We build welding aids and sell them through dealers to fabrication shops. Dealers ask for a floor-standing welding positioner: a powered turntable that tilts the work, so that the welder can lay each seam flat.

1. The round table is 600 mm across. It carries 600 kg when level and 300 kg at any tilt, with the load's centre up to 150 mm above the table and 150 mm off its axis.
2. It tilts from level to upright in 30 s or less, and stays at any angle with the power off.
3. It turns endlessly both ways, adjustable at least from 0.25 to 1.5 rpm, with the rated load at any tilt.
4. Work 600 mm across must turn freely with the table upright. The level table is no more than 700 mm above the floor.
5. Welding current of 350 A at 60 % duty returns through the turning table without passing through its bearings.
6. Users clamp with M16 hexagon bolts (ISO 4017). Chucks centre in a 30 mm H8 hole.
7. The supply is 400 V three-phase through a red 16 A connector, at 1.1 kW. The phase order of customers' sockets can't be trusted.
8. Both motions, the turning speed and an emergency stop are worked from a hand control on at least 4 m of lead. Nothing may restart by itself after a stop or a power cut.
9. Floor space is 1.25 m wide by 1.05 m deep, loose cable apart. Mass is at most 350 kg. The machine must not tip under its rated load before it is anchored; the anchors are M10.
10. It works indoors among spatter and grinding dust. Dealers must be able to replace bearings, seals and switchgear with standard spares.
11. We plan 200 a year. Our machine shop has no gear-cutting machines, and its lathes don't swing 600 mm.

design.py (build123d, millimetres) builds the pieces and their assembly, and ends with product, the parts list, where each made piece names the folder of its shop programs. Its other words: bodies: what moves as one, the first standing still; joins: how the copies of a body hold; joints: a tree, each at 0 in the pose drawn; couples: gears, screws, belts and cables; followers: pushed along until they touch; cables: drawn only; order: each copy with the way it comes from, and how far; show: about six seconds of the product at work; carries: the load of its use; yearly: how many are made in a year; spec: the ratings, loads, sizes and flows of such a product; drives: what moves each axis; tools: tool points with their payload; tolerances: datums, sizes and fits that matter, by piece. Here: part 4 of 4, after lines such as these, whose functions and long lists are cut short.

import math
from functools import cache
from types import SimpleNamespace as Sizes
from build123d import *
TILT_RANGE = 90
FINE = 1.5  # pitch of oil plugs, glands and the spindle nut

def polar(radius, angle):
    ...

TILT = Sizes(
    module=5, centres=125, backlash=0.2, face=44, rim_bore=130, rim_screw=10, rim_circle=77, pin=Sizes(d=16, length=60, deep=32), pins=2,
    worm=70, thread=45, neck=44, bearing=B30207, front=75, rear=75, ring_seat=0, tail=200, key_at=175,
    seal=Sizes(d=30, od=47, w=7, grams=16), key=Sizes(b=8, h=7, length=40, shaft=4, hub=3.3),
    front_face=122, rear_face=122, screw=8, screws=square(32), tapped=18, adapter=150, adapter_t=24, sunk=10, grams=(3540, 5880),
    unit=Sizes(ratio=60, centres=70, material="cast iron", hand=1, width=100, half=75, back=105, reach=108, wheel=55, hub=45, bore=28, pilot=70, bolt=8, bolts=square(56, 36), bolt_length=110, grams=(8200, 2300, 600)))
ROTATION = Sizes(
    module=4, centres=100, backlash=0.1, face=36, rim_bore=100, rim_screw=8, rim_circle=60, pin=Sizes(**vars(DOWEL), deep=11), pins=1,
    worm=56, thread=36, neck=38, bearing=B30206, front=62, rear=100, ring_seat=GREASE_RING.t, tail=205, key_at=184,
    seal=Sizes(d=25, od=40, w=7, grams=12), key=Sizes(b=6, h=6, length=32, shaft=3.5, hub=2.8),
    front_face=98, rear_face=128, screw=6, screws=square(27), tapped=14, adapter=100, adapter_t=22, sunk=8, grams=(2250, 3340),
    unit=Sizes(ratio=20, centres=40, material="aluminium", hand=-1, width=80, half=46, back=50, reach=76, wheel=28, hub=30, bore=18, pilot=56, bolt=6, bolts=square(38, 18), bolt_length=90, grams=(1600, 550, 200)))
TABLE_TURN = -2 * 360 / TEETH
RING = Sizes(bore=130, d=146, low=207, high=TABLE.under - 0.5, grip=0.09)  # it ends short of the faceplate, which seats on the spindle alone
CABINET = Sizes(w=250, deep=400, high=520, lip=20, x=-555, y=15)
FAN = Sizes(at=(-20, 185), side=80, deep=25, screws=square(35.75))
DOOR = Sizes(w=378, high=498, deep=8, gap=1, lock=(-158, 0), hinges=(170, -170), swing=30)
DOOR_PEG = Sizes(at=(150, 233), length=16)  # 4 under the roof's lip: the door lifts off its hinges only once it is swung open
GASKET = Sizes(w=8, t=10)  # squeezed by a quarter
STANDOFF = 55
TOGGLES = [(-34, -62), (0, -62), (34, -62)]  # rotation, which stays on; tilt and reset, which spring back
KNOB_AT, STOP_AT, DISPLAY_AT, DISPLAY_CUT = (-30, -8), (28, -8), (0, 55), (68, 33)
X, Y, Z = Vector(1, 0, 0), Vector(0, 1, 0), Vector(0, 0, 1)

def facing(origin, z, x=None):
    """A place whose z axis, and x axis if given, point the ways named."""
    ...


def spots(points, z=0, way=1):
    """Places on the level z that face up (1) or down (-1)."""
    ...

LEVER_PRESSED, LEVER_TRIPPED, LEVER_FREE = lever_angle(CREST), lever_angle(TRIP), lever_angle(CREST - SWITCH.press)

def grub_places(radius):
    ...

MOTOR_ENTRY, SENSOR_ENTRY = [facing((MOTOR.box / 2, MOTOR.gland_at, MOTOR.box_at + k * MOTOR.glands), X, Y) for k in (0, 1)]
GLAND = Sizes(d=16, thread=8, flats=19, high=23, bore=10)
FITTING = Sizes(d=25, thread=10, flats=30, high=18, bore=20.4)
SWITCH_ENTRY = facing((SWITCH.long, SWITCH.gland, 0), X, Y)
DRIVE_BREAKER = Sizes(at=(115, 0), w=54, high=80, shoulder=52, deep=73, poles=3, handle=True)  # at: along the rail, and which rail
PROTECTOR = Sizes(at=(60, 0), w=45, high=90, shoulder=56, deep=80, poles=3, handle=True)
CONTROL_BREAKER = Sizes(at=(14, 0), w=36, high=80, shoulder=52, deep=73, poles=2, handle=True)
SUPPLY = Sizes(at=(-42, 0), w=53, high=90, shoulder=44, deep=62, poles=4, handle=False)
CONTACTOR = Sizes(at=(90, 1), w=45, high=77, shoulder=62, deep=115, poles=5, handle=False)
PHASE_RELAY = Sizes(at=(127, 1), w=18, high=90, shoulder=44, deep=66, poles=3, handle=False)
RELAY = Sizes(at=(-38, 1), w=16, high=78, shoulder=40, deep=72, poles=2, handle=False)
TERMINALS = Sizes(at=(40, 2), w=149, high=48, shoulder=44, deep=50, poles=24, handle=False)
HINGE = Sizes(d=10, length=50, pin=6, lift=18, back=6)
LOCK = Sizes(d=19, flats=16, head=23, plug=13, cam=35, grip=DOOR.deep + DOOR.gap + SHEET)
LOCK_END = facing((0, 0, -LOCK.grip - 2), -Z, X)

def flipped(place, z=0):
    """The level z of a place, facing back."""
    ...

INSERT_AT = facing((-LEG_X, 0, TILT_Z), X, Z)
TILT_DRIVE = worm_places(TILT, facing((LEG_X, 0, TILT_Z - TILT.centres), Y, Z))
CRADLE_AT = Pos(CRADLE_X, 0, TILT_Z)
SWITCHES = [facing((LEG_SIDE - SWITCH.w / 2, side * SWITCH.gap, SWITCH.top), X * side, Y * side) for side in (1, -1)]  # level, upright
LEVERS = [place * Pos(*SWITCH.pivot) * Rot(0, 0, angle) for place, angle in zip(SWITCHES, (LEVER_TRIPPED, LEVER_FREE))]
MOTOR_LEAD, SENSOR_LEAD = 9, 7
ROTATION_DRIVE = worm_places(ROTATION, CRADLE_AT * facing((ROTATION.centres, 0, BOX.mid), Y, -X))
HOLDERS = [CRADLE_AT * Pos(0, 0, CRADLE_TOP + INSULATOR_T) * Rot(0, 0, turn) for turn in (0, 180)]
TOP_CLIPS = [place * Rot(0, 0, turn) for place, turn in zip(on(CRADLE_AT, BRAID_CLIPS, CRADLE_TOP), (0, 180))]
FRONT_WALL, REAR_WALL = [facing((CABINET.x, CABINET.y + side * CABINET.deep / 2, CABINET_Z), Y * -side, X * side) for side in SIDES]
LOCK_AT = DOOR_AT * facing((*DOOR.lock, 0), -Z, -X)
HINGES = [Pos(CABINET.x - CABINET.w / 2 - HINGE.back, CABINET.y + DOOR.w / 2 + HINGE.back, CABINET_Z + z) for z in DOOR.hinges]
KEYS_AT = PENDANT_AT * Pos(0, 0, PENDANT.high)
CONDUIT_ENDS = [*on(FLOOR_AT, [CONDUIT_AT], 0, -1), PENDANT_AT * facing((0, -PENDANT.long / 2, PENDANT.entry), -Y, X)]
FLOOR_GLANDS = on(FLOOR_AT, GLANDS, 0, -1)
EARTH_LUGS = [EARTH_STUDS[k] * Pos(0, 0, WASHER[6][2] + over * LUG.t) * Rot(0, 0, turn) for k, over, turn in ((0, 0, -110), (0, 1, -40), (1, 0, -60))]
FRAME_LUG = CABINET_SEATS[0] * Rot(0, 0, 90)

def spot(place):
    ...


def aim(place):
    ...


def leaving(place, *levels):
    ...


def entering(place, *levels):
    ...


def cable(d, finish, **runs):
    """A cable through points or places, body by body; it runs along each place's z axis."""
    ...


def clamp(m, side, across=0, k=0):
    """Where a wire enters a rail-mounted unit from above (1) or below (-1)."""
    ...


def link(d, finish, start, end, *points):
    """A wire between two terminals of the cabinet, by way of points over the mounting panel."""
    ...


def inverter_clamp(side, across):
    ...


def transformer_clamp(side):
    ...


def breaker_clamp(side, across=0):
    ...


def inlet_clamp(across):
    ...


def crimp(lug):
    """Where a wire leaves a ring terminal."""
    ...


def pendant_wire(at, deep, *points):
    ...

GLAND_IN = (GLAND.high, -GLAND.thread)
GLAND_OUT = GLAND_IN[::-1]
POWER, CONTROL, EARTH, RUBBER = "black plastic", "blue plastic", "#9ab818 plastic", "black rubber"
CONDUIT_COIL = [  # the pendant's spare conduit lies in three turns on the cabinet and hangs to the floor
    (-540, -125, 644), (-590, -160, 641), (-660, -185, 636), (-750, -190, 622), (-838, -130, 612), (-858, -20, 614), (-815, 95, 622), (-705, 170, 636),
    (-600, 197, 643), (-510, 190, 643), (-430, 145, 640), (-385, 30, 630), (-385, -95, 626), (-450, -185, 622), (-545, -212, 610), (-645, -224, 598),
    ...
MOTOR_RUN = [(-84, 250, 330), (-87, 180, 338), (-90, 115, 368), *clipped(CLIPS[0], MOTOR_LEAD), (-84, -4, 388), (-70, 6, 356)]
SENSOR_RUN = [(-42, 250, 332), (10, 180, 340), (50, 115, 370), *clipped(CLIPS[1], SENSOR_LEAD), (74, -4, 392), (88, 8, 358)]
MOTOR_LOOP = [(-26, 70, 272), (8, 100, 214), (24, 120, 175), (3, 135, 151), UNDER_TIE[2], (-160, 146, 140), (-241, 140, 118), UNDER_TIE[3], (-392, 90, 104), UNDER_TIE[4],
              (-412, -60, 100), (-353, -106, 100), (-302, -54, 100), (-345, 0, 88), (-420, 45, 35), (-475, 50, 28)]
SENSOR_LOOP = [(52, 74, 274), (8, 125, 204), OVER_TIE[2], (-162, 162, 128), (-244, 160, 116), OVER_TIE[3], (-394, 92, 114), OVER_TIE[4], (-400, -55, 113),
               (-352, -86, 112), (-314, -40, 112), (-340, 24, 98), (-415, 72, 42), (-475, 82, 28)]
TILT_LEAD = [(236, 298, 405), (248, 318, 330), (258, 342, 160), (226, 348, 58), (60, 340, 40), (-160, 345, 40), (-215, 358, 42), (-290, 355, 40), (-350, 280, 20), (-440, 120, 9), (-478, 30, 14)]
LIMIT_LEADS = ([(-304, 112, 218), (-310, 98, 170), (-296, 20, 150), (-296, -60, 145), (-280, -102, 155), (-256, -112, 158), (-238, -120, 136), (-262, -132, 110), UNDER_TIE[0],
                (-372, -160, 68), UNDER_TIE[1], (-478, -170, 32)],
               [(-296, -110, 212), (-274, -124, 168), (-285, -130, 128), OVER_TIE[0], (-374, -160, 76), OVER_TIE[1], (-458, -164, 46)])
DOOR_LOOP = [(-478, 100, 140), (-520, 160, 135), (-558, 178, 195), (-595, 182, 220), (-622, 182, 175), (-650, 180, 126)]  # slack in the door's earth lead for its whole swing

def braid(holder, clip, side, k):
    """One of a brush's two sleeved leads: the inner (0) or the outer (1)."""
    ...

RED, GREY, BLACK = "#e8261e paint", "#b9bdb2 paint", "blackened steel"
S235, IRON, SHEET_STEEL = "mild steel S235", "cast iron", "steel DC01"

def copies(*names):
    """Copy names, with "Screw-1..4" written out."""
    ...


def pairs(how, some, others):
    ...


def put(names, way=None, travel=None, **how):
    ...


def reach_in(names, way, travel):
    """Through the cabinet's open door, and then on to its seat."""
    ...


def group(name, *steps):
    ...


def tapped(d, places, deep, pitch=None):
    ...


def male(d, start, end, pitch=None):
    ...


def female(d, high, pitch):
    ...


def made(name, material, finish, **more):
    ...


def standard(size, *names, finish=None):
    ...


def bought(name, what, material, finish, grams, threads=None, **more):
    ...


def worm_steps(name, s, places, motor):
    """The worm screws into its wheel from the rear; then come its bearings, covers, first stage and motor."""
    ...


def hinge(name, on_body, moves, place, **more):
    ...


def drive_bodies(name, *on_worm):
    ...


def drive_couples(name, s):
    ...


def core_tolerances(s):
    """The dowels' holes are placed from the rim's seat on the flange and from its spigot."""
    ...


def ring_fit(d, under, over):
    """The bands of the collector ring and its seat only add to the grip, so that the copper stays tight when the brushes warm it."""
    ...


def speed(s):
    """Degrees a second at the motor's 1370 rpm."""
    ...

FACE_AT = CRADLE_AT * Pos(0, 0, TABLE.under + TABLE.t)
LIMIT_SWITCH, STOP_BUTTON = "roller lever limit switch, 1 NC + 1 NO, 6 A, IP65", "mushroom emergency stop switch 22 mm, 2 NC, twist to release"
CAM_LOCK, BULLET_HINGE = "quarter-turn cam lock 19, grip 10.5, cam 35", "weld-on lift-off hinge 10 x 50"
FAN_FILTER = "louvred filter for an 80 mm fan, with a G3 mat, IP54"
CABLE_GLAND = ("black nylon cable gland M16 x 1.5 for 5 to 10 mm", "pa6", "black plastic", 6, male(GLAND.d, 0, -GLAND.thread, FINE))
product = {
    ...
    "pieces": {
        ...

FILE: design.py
        **standard("ISO4762 M6x16", "Boss screw"),
        **bought("DIN rail", "top-hat rail EN 60715, 35 x 7.5, 245 long", "galvanised steel DX51D", "zinc steel", 85),
        **standard("ISO7045 M4x8", "Panel screw", "Bracket screw"),
        **bought("Control transformer", "control transformer 400/230 V, 63 VA, with its secondary fuse", "electrical steel and copper", "dark grey paint", 1400),
        **bought("Inverter", "frequency inverter 3 x 400 V, 0.4 kW, 1.5 A", "pc-abs", "dark grey plastic", 1100),
        **bought("Inverter breaker", "miniature circuit breaker C6, 3 poles, 400 V", "pa6", "white plastic", 340),
        **bought("Motor protector", "motor protection switch 1 to 1.6 A, 400 V", "pa6", "grey plastic", 260),
        **bought("Control breaker", "miniature circuit breaker C2, 2 poles, 400 V", "pa6", "white plastic", 230),
        **bought("Power supply", "rail power supply 230 V to 24 V DC, 2.5 A, 60 W", "pc-abs", "dark grey plastic", 190),
        **bought("Contactor", "contactor 9 A AC-3, 3 poles, 2 NO + 2 NC, coil 24 V DC", "pa6", "light grey plastic", 480),
        **bought("Relay", "relay in socket, 2 changeover contacts, 8 A, coil 24 V DC", "pa6", "blue plastic", 65),
        **bought("Phase relay", "phase sequence and phase loss relay 3 x 400 V, 1 changeover contact, 5 A", "pa6", "light grey plastic", 80),
        **bought("Terminal row", "row of 24 rail terminals 2.5 mm2, 5 of them earth", "pa6", "grey plastic", 210),
        **bought("Main breaker", "miniature circuit breaker C10, 3 poles, 400 V", "pa6", "white plastic", 340),
        **bought("Supply inlet", "CEE flanged inlet with flap, 16 A, 400 V, 3P + E, IP44", "pa6", "#e02a28 plastic", 150),
        **standard("ISO7045 M4x12", "Inlet screw", "Filter screw"),
        **standard("ISO4032 M4", "Front nut", "Fan nut"),
        **bought("Warning sign", "self-adhesive warning triangle, 80 mm", "pvc", "#f0b400 plastic", 2),
        **bought("Fan", "cabinet fan 80 mm, 24 V, 2.4 W", "pbt, glass-filled", "black plastic", 74),
        **bought("Filter grille", FAN_FILTER, "abs", "grey plastic", 38),
        **bought("Filter mat", FAN_FILTER, "polyester felt", "white felt", 2),
        **standard("ISO7045 M4x40", "Fan screw"),
        **bought("Door gasket", f"self-adhesive EPDM foam strip {GASKET.w} x {GASKET.t}, 1.7 m", "foam", "black rubber", 20),
        **bought("Door peg", f"weld pin 6 x {DOOR_PEG.length}, ISO 13918 UT, steel 4.8, copper plated", S235, GREY, 3.6),
        **bought("Floor gland", *CABLE_GLAND),
        **bought("Gland nut", "gland locknut M16 x 1.5", "pa6", "black plastic", 1.3, female(GLAND.d, 5, FINE)),
        **bought("Conduit fitting", "straight fitting M25 x 1.5 for 20 mm corrugated conduit", "pa6", "black plastic", 12, male(FITTING.d, 0, -FITTING.thread, FINE)),
        **bought("Fitting nut", "gland locknut M25 x 1.5", "pa6", "black plastic", 2.5, female(FITTING.d, 6, FINE)),
        **bought("Hinge lower half", BULLET_HINGE, S235, GREY, 18.5),
        **bought("Hinge upper half", BULLET_HINGE, S235, GREY, 10.6),
        **bought("Lock barrel", CAM_LOCK, "zinc die-cast", "chrome", 13, male(LOCK.d, 0, -10, 1)),
        **bought("Lock plug", CAM_LOCK, "zinc die-cast", "chrome", 12, tapped(4, [LOCK_END], 7)),
        **standard("ISO7045 M4x6", "Lock screw"),
        **bought("Lock cam", CAM_LOCK, "steel", "zinc steel", 9),
        **bought("Lock nut", "lock nut M19 x 1", "steel", "zinc steel", 3.2, female(LOCK.d, 3, 1)),

        **made("Pendant box", SHEET_STEEL, "white paint"),
        **made("Pendant guard", S235, "white paint"),
        **made("Pendant panel", "aluminium 5052-H32", "#77747a paint"),
        **bought("Standoff", f"hexagon standoff M4 x {STANDOFF}, female-female, 7 across flats, brass", "brass", "brass", 18, tapped(4, spots([(0, 0)], STANDOFF) + spots([(0, 0)], 0, -1), 10)),
        **bought("Rubber foot", "rubber foot 20 x 10, screw hole M4, 9 kg", "rubber", "black rubber", 3.4),
        **standard("ISO7045 M4x10", "Pendant screw"),
        **{key: entry for name, action in (("Toggle switch", "maintained"), ("Jog switch", "spring return"))
           for key, entry in bought(name, f"three-position toggle switch M12, 2 poles, 10 A, {action}", "brass and thermoset", "chrome", 31, male(12, 0, 12, 1)).items()},
        **bought("Toggle nut", "panel nut M12 x 1", "brass", "nickel", 1.2, female(12, 2.5, 1)),
        **bought("Speed potentiometer", "rotary potentiometer 16 mm, 10k linear, D shaft 20, M7", "zinc steel", "zinc steel", 8, male(7, 0, 7, 0.75)),
        **bought("Potentiometer nut", "panel nut M7 x 0.75", "brass", "nickel", 0.8, female(7, 2.5, 0.75)),
        **bought("Speed knob", "fluted push-on knob 20 x 16 for a 6 mm D shaft", "abs", "matt black plastic", 3),
        **bought("Emergency stop", STOP_BUTTON, "pa6", "black plastic", 42, male(22, 0, -13, FINE)),
        **bought("Emergency stop head", STOP_BUTTON, "pa6", "red plastic", 9),
        **bought("Emergency stop nut", "fixing ring M22 x 1.5", "pa6", "grey plastic", 4, female(22, 6, FINE)),
        **bought("Speed display", "panel meter 72 x 36, input 0 to 10 V, supply 24 V", "abs", "black plastic", 60),
    },
    "bodies": {
        "frame": copies("Long tube-1..2"),
        "cradle": copies(
            "Cheek-1", "Drive cheek-1", "Cradle top-1", "Cradle rib-1..2", "Idle trunnion-1", "Drive trunnion-1", "Trunnion key-1", "Trunnion screw-1..16", "Trunnion dowel-1..4",
            "Front cover-1", "Front cover screw-1..4", "Rating plate-1", "Rivet-1..4", "Tilt wheel core-1", "Tilt wheel rim-1", "Tilt rim screw-1..6", "Stop pin-1..2",
            "Wheel bearing inner ring-1..2", "End washer-1", "End lock washer-1", "End bolt-1", "Pillow block inner ring-1", "Grub screw-1..2", "Cam hub-1", "Cam disc-1", "Cam screw-1..2",
            "Cam dog-1..2", "Dog screw-1..2", "Rotation housing-1", "Rotation housing screw-1..4", "Rotation cover-1", "Rotation cover screw-1..4", "Spindle cap-1",
            "Spindle cap screw-1..4", "Drain ring-2..3", "Drain plug-2..3", "Top bearing outer ring-1", "Lower bearing outer ring-1", "Spindle seal-1",
            "Rotation worm bearing outer ring-1..2", "Rotation worm shim-1", "Rotation worm cap-1", "Rotation cap screw-1..4", "Rotation adapter-1",
            "Rotation adapter screw-1..4", "Rotation worm seal-1", "Rotation first stage case-1", "Rotation first stage screw-1..4", "Rotation motor-1",
            "Rotation motor cowl-1", "Motor bolt-5..8", "Motor gland-2..3", "Holder insulator-1..2", "Brush holder-1..2", "Brush-1..2", "Brush spring-1..2",
            "Insulating bush-1..4", "Holder screw-1..4", "Return terminal-1", "Rotation cover O-ring-1", "Spindle cap O-ring-1", "Rotation worm O-ring-1..2",
            "Holder cap-1..2", "Holder cap screw-1..4", "Motor lead clip-1", "Sensor lead clip-1", "Braid clip-1..2", "Clip screw-1..4", "Return washer-1", "Return nut-1"),
        "table": copies(
            "Faceplate-1", "Faceplate screw-1..6", "Faceplate dowel-1", "Spindle-1", "Spindle key-1", "Rotation wheel core-1", "Rotation wheel rim-1", "Rotation rim screw-1..6",
            "Rim dowel-1", "Circlip-1", "Tab washer-1", "Spindle nut-1", "Collector ring-1", "Top bearing inner ring-1", "Lower bearing inner ring-1",
            "Spindle shim-1", "Slag guard-1", "Slag guard screw-1..6"),
        **drive_bodies("Tilt"),
        **drive_bodies("Rotation", "Grease ring-1"),
        "level lever": copies("Limit switch lever-1"),
        "upright lever": copies("Limit switch lever-2"),
        "door": copies("Cabinet door-1", "Door gasket-1", "Door peg-1", "Hinge upper half-1..2", "Lock barrel-1", "Lock nut-1",
                       "Earth stud-2", "Earth washer-2", "Earth lug-3", "Earth spring washer-2", "Earth nut-2"),
        "lock": copies("Lock plug-1", "Lock cam-1", "Lock screw-1"),
    },
    "joins": [
        *pairs("weld", "Cross tube-1..2", "Long tube-1"), *pairs("weld", "Cross tube-1..2", "Long tube-2"),
        *[join for part in ("End cap", "Foot plate") for ends in ("1..2", "3..4") for join in pairs("weld", f"{part}-{ends}", "Long tube-1..2")],
        *pairs("weld", "Upright-1", "Long tube-1"), *pairs("weld", "Bearing plate-1", "Upright-1"), *pairs("weld", "Seat bar-1..2", "Long tube-2"),
        *pairs("weld", "Cabinet arm-1..2", "Long tube-1"), *pairs("weld", "Brace post-1..2", "Long tube-1"), *pairs("weld", "Brace post-1..2", "Cabinet arm-1..2"),
        *pairs("weld", "Arm brace-1..2", "Brace post-1..2"), *pairs("weld", "Arm brace-1..2", "Cabinet arm-1..2"),
        *pairs("weld", "Cheek-1", "Cradle top-1"), *pairs("weld", "Drive cheek-1", "Cradle top-1"), *pairs("weld", "Cradle rib-1..2", "Cradle top-1"),
        *pairs("weld", "Cradle rib-1..2", "Cheek-1"), *pairs("weld", "Cradle rib-1..2", "Drive cheek-1"),
        *pairs("press", "Trunnion dowel-1..4", "Drive cheek-1"), *pairs("press", "Trunnion dowel-1..4", "Drive trunnion-1"),
        *pairs("press", "Stop pin-1..2", "Tilt wheel core-1"), *pairs("press", "Faceplate dowel-1", "Spindle-1"),
        *pairs("press", "Wheel bearing inner ring-1..2", "Tilt wheel core-1"), *pairs("press", "Wheel seal-1..2", "Tilt cover-1..2"),
        *pairs("press", "Wheel bearing outer ring-1..2", "Tilt cover-1..2"),
        *[join for name in ("Tilt", "Rotation") for join in pairs("press", f"{name} worm bearing inner ring-1..2", f"{name} worm-1") + pairs("press", f"{name} worm seal-1", f"{name} adapter-1")],
        *pairs("press", "Top bearing outer ring-1", "Rotation housing-1"), *pairs("press", "Lower bearing outer ring-1", "Rotation cover-1"),
        *pairs("press", "Top bearing inner ring-1", "Spindle-1"), *pairs("press", "Lower bearing inner ring-1", "Spindle-1"), *pairs("press", "Rotation wheel core-1", "Spindle-1"),
        *pairs("press", "Spindle seal-1", "Rotation housing-1"), *pairs("press", "Collector ring-1", "Spindle-1"),
        *pairs("press", "Rim dowel-1", "Rotation wheel core-1"),
        *pairs("snap", "Circlip-1", "Spindle-1"), *pairs("press", "Panel nut-1..14", "Mounting panel-1"),
        *pairs("glue", "Reducer label-1", "Tilt housing-1"), *pairs("glue", "Warning sign-1", "Cabinet front-1"),
        *[join for wall in ("front", "rear", "back") for lid in ("floor", "roof") for join in pairs("weld", f"Cabinet {wall}-1", f"Cabinet {lid}-1")],
        *pairs("weld", "Cabinet back-1", "Cabinet front-1"), *pairs("weld", "Cabinet back-1", "Cabinet rear-1"),
        *pairs("weld", "Weld boss-1..4", "Cabinet back-1"), *pairs("weld", "Earth stud-1", "Cabinet floor-1"), *pairs("weld", "Earth stud-2", "Cabinet door-1"),
        *pairs("weld", "Hinge lower half-1..2", "Cabinet rear-1"), *pairs("weld", "Hinge upper half-1..2", "Cabinet door-1"),
        *pairs("weld", "Door peg-1", "Cabinet door-1"), *pairs("glue", "Door gasket-1", "Cabinet door-1"), *pairs("crimp", "Cabinet nut-1..4", "Cabinet arm-1..2"),
        *[[unit, "DIN rail-1", "snap"] for unit in copies("Inverter breaker-1", "Motor protector-1", "Control breaker-1", "Power supply-1")],
        *pairs("snap", "Contactor-1..3", "DIN rail-2"), *pairs("snap", "Relay-1..2", "DIN rail-2"), *pairs("snap", "Phase relay-1", "DIN rail-2"), *pairs("snap", "Terminal row-1", "DIN rail-3"),
        *pairs("weld", "Pendant guard-1..2", "Pendant box-1"), *pairs("press", "Speed knob-1", "Speed potentiometer-1"), *pairs("snap", "Speed display-1", "Pendant panel-1"),
        *pairs("rests", "Rubber foot-1..4", "Cabinet roof-1"),
    ],
    "joints": [
        hinge("tilt", "frame", "cradle", CRADLE_AT * facing((0, 0, 0), X), range=[0, TILT_RANGE]),
        hinge("rotation", "cradle", "table", FACE_AT),
        hinge("tilt worm", "frame", "tilt worm", TILT_DRIVE.axis),
        hinge("tilt rotor", "frame", "tilt rotor", TILT_DRIVE.motor),
        hinge("rotation worm", "cradle", "rotation worm", ROTATION_DRIVE.axis),
        hinge("rotation rotor", "cradle", "rotation rotor", ROTATION_DRIVE.motor),
        hinge("level switch", "frame", "level lever", LEVERS[0], range=[round(angle - LEVER_TRIPPED, 2) for angle in (LEVER_PRESSED, LEVER_FREE)]),
        hinge("upright switch", "frame", "upright lever", LEVERS[1], range=[round(LEVER_PRESSED - LEVER_FREE, 2), 0]),
        hinge("door", "frame", "door", flipped(HINGES[0]), range=[0, 215], holds_by="hand"),
        hinge("lock", "door", "lock", LOCK_AT, range=[-90, 0]),
    ],
    "couples": drive_couples("Tilt", TILT) + drive_couples("Rotation", ROTATION),
    "followers": [{"joint": "level switch", "between": copies("Limit switch lever-1", "Cam dog-1"), "toward": 1},
                  {"joint": "upright switch", "between": copies("Limit switch lever-2", "Cam dog-2"), "toward": 1}],
    # 2.58 N m at the motor, through both worm stages at 27 % (tilt, 2280:1) and 34 % (rotation, 760:1); ground flanks in polyglycol oil run at a friction under 0.1
    "drives": [{"joint": "tilt", "by": copies("Tilt motor-1", "Tilt motor shaft-1"), "rated": 1550, "peak": 2500, "speed": speed(TILT)},
               {"joint": "rotation", "by": copies("Rotation motor-1", "Rotation motor shaft-1"), "rated": 650, "peak": 1000, "speed": speed(ROTATION)}],
    "tools": [{"on": "Faceplate-1", "at": spot(FACE_AT * Pos(150, 0, 0)), "payload_kg": 300}],  # the load's centre may also lie 150 above the face, as in "loads"
    "carries": [{"on": ["Faceplate-1"], "newtons": 5900}],
    # 400 V, three phases, 10 A: inlet -> main breaker -> control breaker, phase relay and contactor 1, the line contactor of both axes.
    #   Rotation motor, 1.1 A: contactor 1 -> inverter breaker -> inverter (1.5 A, 2.3 A peak) -> 4 x 1.5 mm2 lead under the cradle.
    #     Its thermistors, which guard it at low speed, reach the inverter by a 2 x 0.75 mm2 lead.
    #   Tilt motor, 1.1 A, 5 A at start: contactor 1 -> motor protector -> contactors 2 and 3 (interlocked, reversing) -> 4 x 1.5 mm2 lead behind the frame.
    #     Its brake's rectifier lies in the terminal box, on the motor's own terminals: the brake opens only while the motor has power.
    #   Earth: inlet -> stud on the floor -> terminal row -> panel, door, frame, inverter, and each motor by the fourth core of its lead.
    # 230 V, 0.27 A: control breaker -> transformer -> power supply.
    # 24 V, 2.5 A: power supply -> contactor coils, relays, fan (0.1 A) and display, through the terminal row.
    #   Relay 1 holds the reset and works contactor 1. The phase relay lies in its coil, so nothing runs on a wrong phase order or a lost phase.
    #   The emergency stop drops relay 1 by one contact and the coils of contactors 2 and 3 by the other, so two contactors in series cut the tilt.
    #   Relay 2 follows the rotation switch either way, on 24 V from ahead of the stop, and starts the inverter.
    #   The reset passes break contacts of relay 2 and of all three contactors: it takes only with the rotation switch off and no contact welded.
    #   The second break contact of contactors 2 and 3 lies in the other one's coil.
    #   Each limit switch breaks the coil of its own direction, by a 2 x 0.75 mm2 lead.
    #   Pendant (reset, tilt, rotation, speed, display, stop): 16 x 0.5 mm2 and earth in the conduit. No encoders. The rotation motor has no brake: its worms must hold, which is to be tested.
    # Welding return, 400 A at 60 %: faceplate -> spindle head -> collector ring -> brushes -> 4 sleeved and clipped braids of 16 mm2 -> insulated terminal behind the cradle, for the welding set's own lead.
    "cables": [
        cable(20, "black plastic", frame=[*leaving(CONDUIT_ENDS[1], 2, FITTING.high), *CONDUIT_COIL, *entering(CONDUIT_ENDS[0], FITTING.high, 2)]),
        cable(MOTOR_LEAD, RUBBER, cradle=[*leaving(ROTATION_DRIVE.motor * MOTOR_ENTRY, *GLAND_OUT), *MOTOR_RUN],
              frame=[*MOTOR_LOOP, *entering(FLOOR_GLANDS[3], *GLAND_IN), (-530, 110, 190), flipped(inverter_clamp(-1, 15))]),
        cable(SENSOR_LEAD, RUBBER, cradle=[*leaving(ROTATION_DRIVE.motor * SENSOR_ENTRY, *GLAND_OUT), *SENSOR_RUN],
              frame=[*SENSOR_LOOP, *entering(FLOOR_GLANDS[4], *GLAND_IN), (-530, 132, 185), flipped(inverter_clamp(-1, 0))]),
        cable(MOTOR_LEAD, RUBBER, frame=[*leaving(TILT_DRIVE.motor * MOTOR_ENTRY, *GLAND_OUT), *TILT_LEAD, *entering(FLOOR_GLANDS[2], *GLAND_IN), (-525, -8, 190), flipped(clamp(CONTACTOR, -1, 8, 1))]),
        *[cable(SENSOR_LEAD, RUBBER, frame=[*leaving(switch * SWITCH_ENTRY, *GLAND_OUT), *run, *entering(entry, *GLAND_IN), flipped(clamp(TERMINALS, -1, across))])
          for switch, run, entry, across in zip(SWITCHES, LIMIT_LEADS, FLOOR_GLANDS[1::-1], (58, 70))],
        *[braid(holder, clip, side, k) for holder, clip, side in zip(HOLDERS, TOP_CLIPS, (1, -1)) for k in (0, 1)],
        cable(10, "grey plastic", frame=[*entering(CONDUIT_ENDS[0], 2, -FITTING.thread), (-565, 22, 135), (-510, 20, 125), flipped(clamp(TERMINALS, -1, -42))]),
        link(6, POWER, inlet_clamp(-8), breaker_clamp(-1), (140, -140, 145), (165, -50, 118)),
        link(6, POWER, breaker_clamp(1, -12), clamp(CONTACTOR, 1, 4), (156, 112, 94), (112, 92, 66)),
        link(4, POWER, breaker_clamp(1, 12), clamp(CONTROL_BREAKER, 1), (170, 190, 120), (125, 238, 90), (45, 238, 48)),
        link(3, POWER, clamp(CONTACTOR, 1, 16), clamp(PHASE_RELAY, 1, 3), (118, 62, 39)),
        link(5, POWER, clamp(CONTACTOR, -1, 10), clamp(DRIVE_BREAKER, 1, 6), (126, -74, 52), (154, -35, 48), (157, 110, 42), (160, 198, 38), (141, 218, 38)),
        link(5, POWER, clamp(DRIVE_BREAKER, 1, -12), clamp(PROTECTOR, 1, 8), (86, 222, 40)),
        link(5, POWER, clamp(DRIVE_BREAKER, -1, -12), inverter_clamp(1, 20), (82, 88, 66), (10, 92, 100), (-78, 104, 96)),
        link(5, POWER, clamp(PROTECTOR, -1, 8), clamp(CONTACTOR, 1, 0, 1)),
        link(5, POWER, clamp(PROTECTOR, -1, -10), clamp(CONTACTOR, 1, 8, 2)),
        link(5, POWER, clamp(CONTACTOR, -1, 8, 2), clamp(CONTACTOR, -1, -1, 1), (23, -66, 60)),
        *[link(3, CONTROL, clamp(CONTACTOR, -1, -12, k), clamp(TERMINALS, 1, across)) for k, across in enumerate((52, -28, -34))],
        link(4, POWER, clamp(CONTROL_BREAKER, -1), transformer_clamp(-1), (-15, 92, 50), (-68, 104, 68), (-78, 140, 73)),
        link(4, POWER, transformer_clamp(1), clamp(SUPPLY, 1, -10), (-80, 185, 66), (-70, 222, 44)),
        link(3, CONTROL, clamp(PHASE_RELAY, -1), clamp(TERMINALS, 1, 66)),
        *[link(3, CONTROL, clamp(SUPPLY, -1, across), clamp(RELAY, 1, 0, k)) for k, across in enumerate((8, -8))],
        *[link(3, CONTROL, clamp(RELAY, -1, 0, k), clamp(TERMINALS, 1, across)) for k, across in enumerate((-40, -46))],
        link(4, CONTROL, inverter_clamp(-1, -15), clamp(TERMINALS, 1, -53), (-115, -110, 66), (-40, -108, 48)),
        *[link(2, CONTROL, clamp(SUPPLY, 1, 12 + k), REAR_WALL * facing((FAN.at[0] + FAN.side / 2, FAN.at[1] + k, 14), X, Y), (-60, 236 + k, 56), (-150, 222 + k, 84), (-178, 200 + k, 66)) for k in (0, 5)],
        cable(3, EARTH, frame=[inlet_clamp(10), (-628, -60, 140), (-612, 85, 108), flipped(crimp(EARTH_LUGS[0]))]),
        cable(3, EARTH, frame=[crimp(EARTH_LUGS[1]), (-505, 125, 112), (-476, 66, 130), flipped(clamp(TERMINALS, -1, -64))]),
        cable(3, EARTH, frame=[crimp(FRAME_LUG), (-505, -42, 115), flipped(clamp(TERMINALS, -1, 10))]),
        cable(3, EARTH, frame=[clamp(TERMINALS, -1, -70), *DOOR_LOOP], door=[flipped(crimp(EARTH_LUGS[2]))]),
        link(3, EARTH, inverter_clamp(-1, -28), clamp(TERMINALS, 1, -64), (-135, -128, 56), (-55, -118, 34)),
        *[pendant_wire((x, y), 28, (x * 0.6, y - 6, 14)) for x, y in TOGGLES],
        pendant_wire(KNOB_AT, 8.5, (-12, -50, 10), (-26, -20, 14)),
        pendant_wire((STOP_AT[0] - 4, STOP_AT[1]), 45, (6, -55, 8), (18, -24, 4)),
        cable(3, "grey plastic", frame=[KEYS_AT * facing((STOP_AT[0] + 7.5, STOP_AT[1], -38), X), (KEYS_AT * Pos(48, -32, -42)).position, KEYS_AT * Pos(*TOGGLES[2]) * Pos(5, 9.5, -28)]),  # on to the reset switch
        pendant_wire(DISPLAY_AT, 26, (-4, -45, 8), (0, 30, 8)),
    ],
    # rim, trunnion, cam and dog screws go in with thread lock
    # the spindle's top bearing and the rotation worm's rear bearing are packed with polyglycol grease, NLGI 2; the others in the boxes dip in polyglycol oil, grade 460
    # the rims' dowels are pressed into the bare cores against a depth stop, and any rim then slips over them; the drive trunnion and its cheek are drilled and reamed together
    "order": [
        put("Foot plate-1..4"), put("Long tube-1..2", Z, 20), put("Cross tube-1..2", Z, 100), put("End cap-1..2", -Y, 20), put("End cap-3..4", Y, 20),
        put("Upright-1", Z, 20), put("Bearing plate-1", Z, 20), put("Seat bar-1..2", Z, 20),
        put("Brace post-1..2", -X, 20), put("Arm brace-1..2", -X, 20), put("Cabinet arm-1..2", Z, 20),

        group("rotation box",
              put("Rotation housing-1"), put("Top bearing outer ring-1, Top bearing inner ring-1", Z, 50), put("Spindle shim-1", Z, 20), put("Spindle seal-1", Z, 20),
              group("spindle", put("Spindle-1"), put("Spindle key-1", Vector(*polar(1, TABLE_TURN)), 15), put("Faceplate dowel-1", Z, 25)),
              put("@spindle", Z, 170),
              group("rotation wheel", put("Rotation wheel core-1"), put("Rim dowel-1", Z, 25), put("Rotation wheel rim-1", -Z, 55), put("Rotation rim screw-1..6", -Z, 50)),
              put("@rotation wheel", -Z, 120), put("Circlip-1", -Z, 60),
              group("rotation cover", put("Rotation cover-1"), put("Rotation cover O-ring-1", Z, 10)), put("@rotation cover", -Z, 55), put("Rotation cover screw-1..4", -Z, 30),
              put("Lower bearing outer ring-1, Lower bearing inner ring-1", -Z, 45), put("Tab washer-1", -Z, 25), put("Spindle nut-1", -Z, 20),
              group("spindle cap", put("Spindle cap-1"), put("Spindle cap O-ring-1", Z, 10)), put("@spindle cap", -Z, 25), put("Spindle cap screw-1..4", -Z, 20),
              put("Drain ring-2..3", -Z, 10), put("Drain plug-2..3", -Z, 15), put("Motor lead clip-1, Sensor lead clip-1", -Z, 20), put("Clip screw-1..2", -Z, 15),
              *worm_steps("Rotation", ROTATION, ROTATION_DRIVE, 2), put("Motor gland-3", -Z, 12)),
        group("tilt reducer",
              put("Tilt housing-1"),
              group("tilt wheel", put("Tilt wheel core-1"), put("Stop pin-1..2", X, 50), put("Tilt wheel rim-1", -X, 130), put("Tilt rim screw-1..6", -X, 60),
                    put("Wheel bearing inner ring-1", -X, 70), put("Wheel bearing inner ring-2", X, 55)),
              put("@tilt wheel", X, 180),
              *[step for k, way in ((1, -X), (2, X)) for step in (
                  group(f"tilt cover {k}", put(f"Tilt cover-{k}"), put(f"Wheel seal-{k}", -way, 45), put(f"Wheel shim-{k}", -way, 30), put(f"Wheel bearing outer ring-{k}", -way, 30),
                        put(f"Tilt cover O-ring-{k}", -way, 25)),
                  put(f"@tilt cover {k}", way, 70), put(f"Tilt cover bolt-{4 * k - 3}..{4 * k}", way, 35))],
              put("Sight glass-1", Y, 15), *worm_steps("Tilt", TILT, TILT_DRIVE, 1),
              put("Drain ring-1", X, 15), put("Drain plug-1", X, 25), put("Vent screw-1", -Y, 15),
              put("Filler ring-1", Z, 10), put("Filler plug-1", Z, 15), put("Reducer label-1", Z, 10)),
        group("cradle",
              put("Cradle top-1"), put("Cheek-1, Drive cheek-1", -Z, 20), put("Cradle rib-1..2", -Z, 250),
              put("@rotation box", -Z, 300), put("Rotation housing screw-1..4", Z, 35), put("Collector ring-1", Z, 40), put("Return terminal-1", Y, 12),
              put("Return washer-1", Y, 25), put("Return nut-1", Y, 25),
              put("Holder insulator-1..2", Z, 30), put("Brush holder-1..2", Z, 30), put("Insulating bush-1..4", Z, 25), put("Holder screw-1..4", Z, 30),
              *[step for k, way in ((1, X), (2, -X)) for step in (
                  put(f"Brush-{k}", way, 65), put(f"Brush spring-{k}", way, 35), put(f"Holder cap-{k}", way, 20), put(f"Holder cap screw-{2 * k - 1}..{2 * k}", way, 20))],
              put("Braid clip-1..2", Z, 20), put("Clip screw-3..4", Z, 15),
              put("Idle trunnion-1", -X, 30), put("Trunnion screw-1..8", -X, 25),
              put("Drive trunnion-1", X, 30), put("Trunnion screw-9..16", X, 25), put("Trunnion dowel-1..4", X, 25), put("Trunnion key-1", -Z, 15),
              group("front cover", put("Front cover-1"), put("Rating plate-1", -Y, 10), put("Rivet-1..4", -Y, 12)),
              put("@front cover", -Y, 20), put("Front cover screw-1..4", -Y, 15),
              put("@tilt reducer", X, 200), put("End washer-1", X, 25), put("End lock washer-1", X, 20), put("End bolt-1", X, 50),
              put("Pillow block-1, Pillow block outer ring-1, Pillow block inner ring-1", -X, 60),
              *[put(f"Grub screw-{k}", (INSERT_AT * p).z_axis.direction, 8) for k, p in enumerate(grub_places(0), 1)]),
        put("Seat shim-1..2", Z, 10), put("@cradle", Z, 60), put("Reducer foot washer-1..4", -Z, 10), put("Reducer foot screw-1..4", -Z, 62), put("Pillow block washer-1..2", Z, 20), put("Pillow block screw-1..2", Z, 40),
        group("faceplate", put("Faceplate-1"), put("Slag guard-1", -Z, 10), put("Slag guard screw-1..6", -Z, 12)), put("@faceplate", Z, 20), put("Faceplate screw-1..6", Z, 40),
        *[step for k, way in ((1, Y), (2, -Y)) for step in (put(f"Limit switch-{k}, Limit switch lever-{k}", -X, 20), put(f"Switch gland-{k}", way, 12))],
        put("Switch screw-1..4", -X, 55), put("Cam hub-1", -X, 20),
        group("cam", put("Cam disc-1"), put("Cam dog-1..2", X, 10), put("Dog screw-1..2", -X, 20)),
        put("@cam", -X, 30), put("Cam screw-1..2", -X, 50),

        group("cabinet",
              put("Cabinet floor-1"), put("Earth stud-1", Z, 10), put("Cabinet front-1", -Y, 30), put("Cabinet rear-1", Y, 30),
              group("back", put("Cabinet back-1"), put("Weld boss-1..4", -X, 10)), put("@back", Z, 530), put("Cabinet roof-1", Z, 30), put("Hinge lower half-1..2", -X, 10)),
        put("Cabinet nut-1..4", Z, 20), put("@cabinet", Z, 20), reach_in("Cabinet washer-1..4", Z, 20), reach_in("Frame earth lug-1", Z, 20), reach_in("Cabinet bolt-1..4", Z, 42),
        put("Floor gland-1..5", -Z, 12), reach_in("Gland nut-1..5", Z, 25), put("Conduit fitting-1", -Z, 12), reach_in("Fitting nut-1", Z, 25),
        group("panel",
              put("Mounting panel-1"), put("Panel nut-1..14", X, 5), put("DIN rail-1..3", -X, 10), put("Control transformer-1, Inverter-1", -X, 10), put("Panel screw-1..14", -X, 15),
              put("Inverter breaker-1, Motor protector-1, Control breaker-1, Power supply-1, Contactor-1..3, Relay-1..2, Phase relay-1, Terminal row-1", -X, 15)),
        put("@panel", -X, 260), put("Boss washer-1..4", -X, 12), put("Boss screw-1..4", -X, 20),
        *[reach_in(name, Z, 30) for name in ("Earth washer-1", "Earth lug-1", "Earth lug-2", "Earth spring washer-1", "Earth nut-1")],
        put("Main breaker-1", path=[[0, 34, 0], [-45, 0, 0], [0, 20, 0], [-CABINET.w, 0, 0]]), reach_in("Breaker bracket-1", Y, 52), put("Bracket screw-1..2", -Y, 12), put("Supply inlet-1", -Y, 40), put("Inlet screw-1..4", -Y, 15),
        reach_in("Front nut-1..2", Y, 55), reach_in("Front nut-3..6", Y, 35), put("Warning sign-1", -Y, 10),
        reach_in("Fan-1", -Y, 25), put("Filter grille-1..2, Filter mat-1..2", Y, 15), put("Fan screw-1..4", Y, 45), put("Filter screw-1..4", Y, 20), reach_in("Fan nut-1..8", -Y, 22),
        group("door",
              put("Cabinet door-1"), put("Hinge upper half-1..2", Y, 10), put("Earth stud-2, Door peg-1", X, 10), put("Door gasket-1", X, 15),
              *[put(name, X, 30) for name in ("Earth washer-2", "Earth lug-3", "Earth spring washer-2", "Earth nut-2")],
              put("Lock barrel-1, Lock plug-1", -X, 20), put("Lock nut-1", X, 20), put("Lock cam-1", X, 10), put("Lock screw-1", X, 10)),
        put("@door", turn={"at": spot(HINGES[0]), "axis": aim(flipped(HINGES[0])), "angle": DOOR.swing}, path=[[0, 0, HINGE.lift + 2], [-50, 0, 0]]),

        group("keys",
              put("Pendant panel-1"), put("Toggle switch-1, Jog switch-1..2", -Z, 35), put("Toggle nut-1..3", Z, 35), put("Speed potentiometer-1", -Z, 25), put("Potentiometer nut-1", Z, 25),
              put("Speed knob-1", Z, 20), put("Emergency stop-1, Emergency stop head-1", Z, 55), put("Emergency stop nut-1", -Z, 50), put("Speed display-1", Z, 35)),
        group("pendant",
              put("Pendant box-1"), put("Pendant guard-1", X, 10), put("Pendant guard-2", -X, 10), put("Standoff-1..4", Z, 60), put("Rubber foot-1..4", -Z, 10),
              put("Pendant screw-1..4", -Z, 20), put("Conduit fitting-2", -Y, 15), put("Fitting nut-2", Y, 12), put("@keys", Z, 100), put("Pendant screw-5..8", Z, 15)),
        put("@pendant", Z, 20), put("Lead tie-1..2, Loop tie-1..3", in_place="tied"),
    ],
    "show": [{"move": {"rotation": 60}, "seconds": 1.5}, {"move": {"tilt": 50}, "seconds": 1.5}, {"move": {"rotation": 240}, "seconds": 2, "steady": True},
             {"move": {"tilt": TILT_RANGE, "rotation": 300}, "seconds": 1.5}, {"move": {"tilt": 0, "rotation": 360}, "seconds": 2}],
    "tolerances": {"Tilt wheel core": core_tolerances(TILT), "Rotation wheel core": core_tolerances(ROTATION), "together": [["Drive trunnion", "Drive cheek"]],
                   "Collector ring": ring_fit(RING.bore, -0.04, 0), "Spindle": ring_fit(RING.bore + RING.grip, 0, 0.03)},
    "spec": {"grams": 290000, "volts": 400, "watts": 1100,
             # 600 kg level and 300 kg tilted, with the load's centre 150 off the spindle and 150 above the face
             "loads": [{"on": "Faceplate-1", "newtons": 5900, "way": [0, 0, -1], "at": spot(FACE_AT * Pos(0, 150, 0))},
                       {"joint": "tilt", "newton_metres": 1410}, {"joint": "rotation", "newton_metres": 440}]},
}
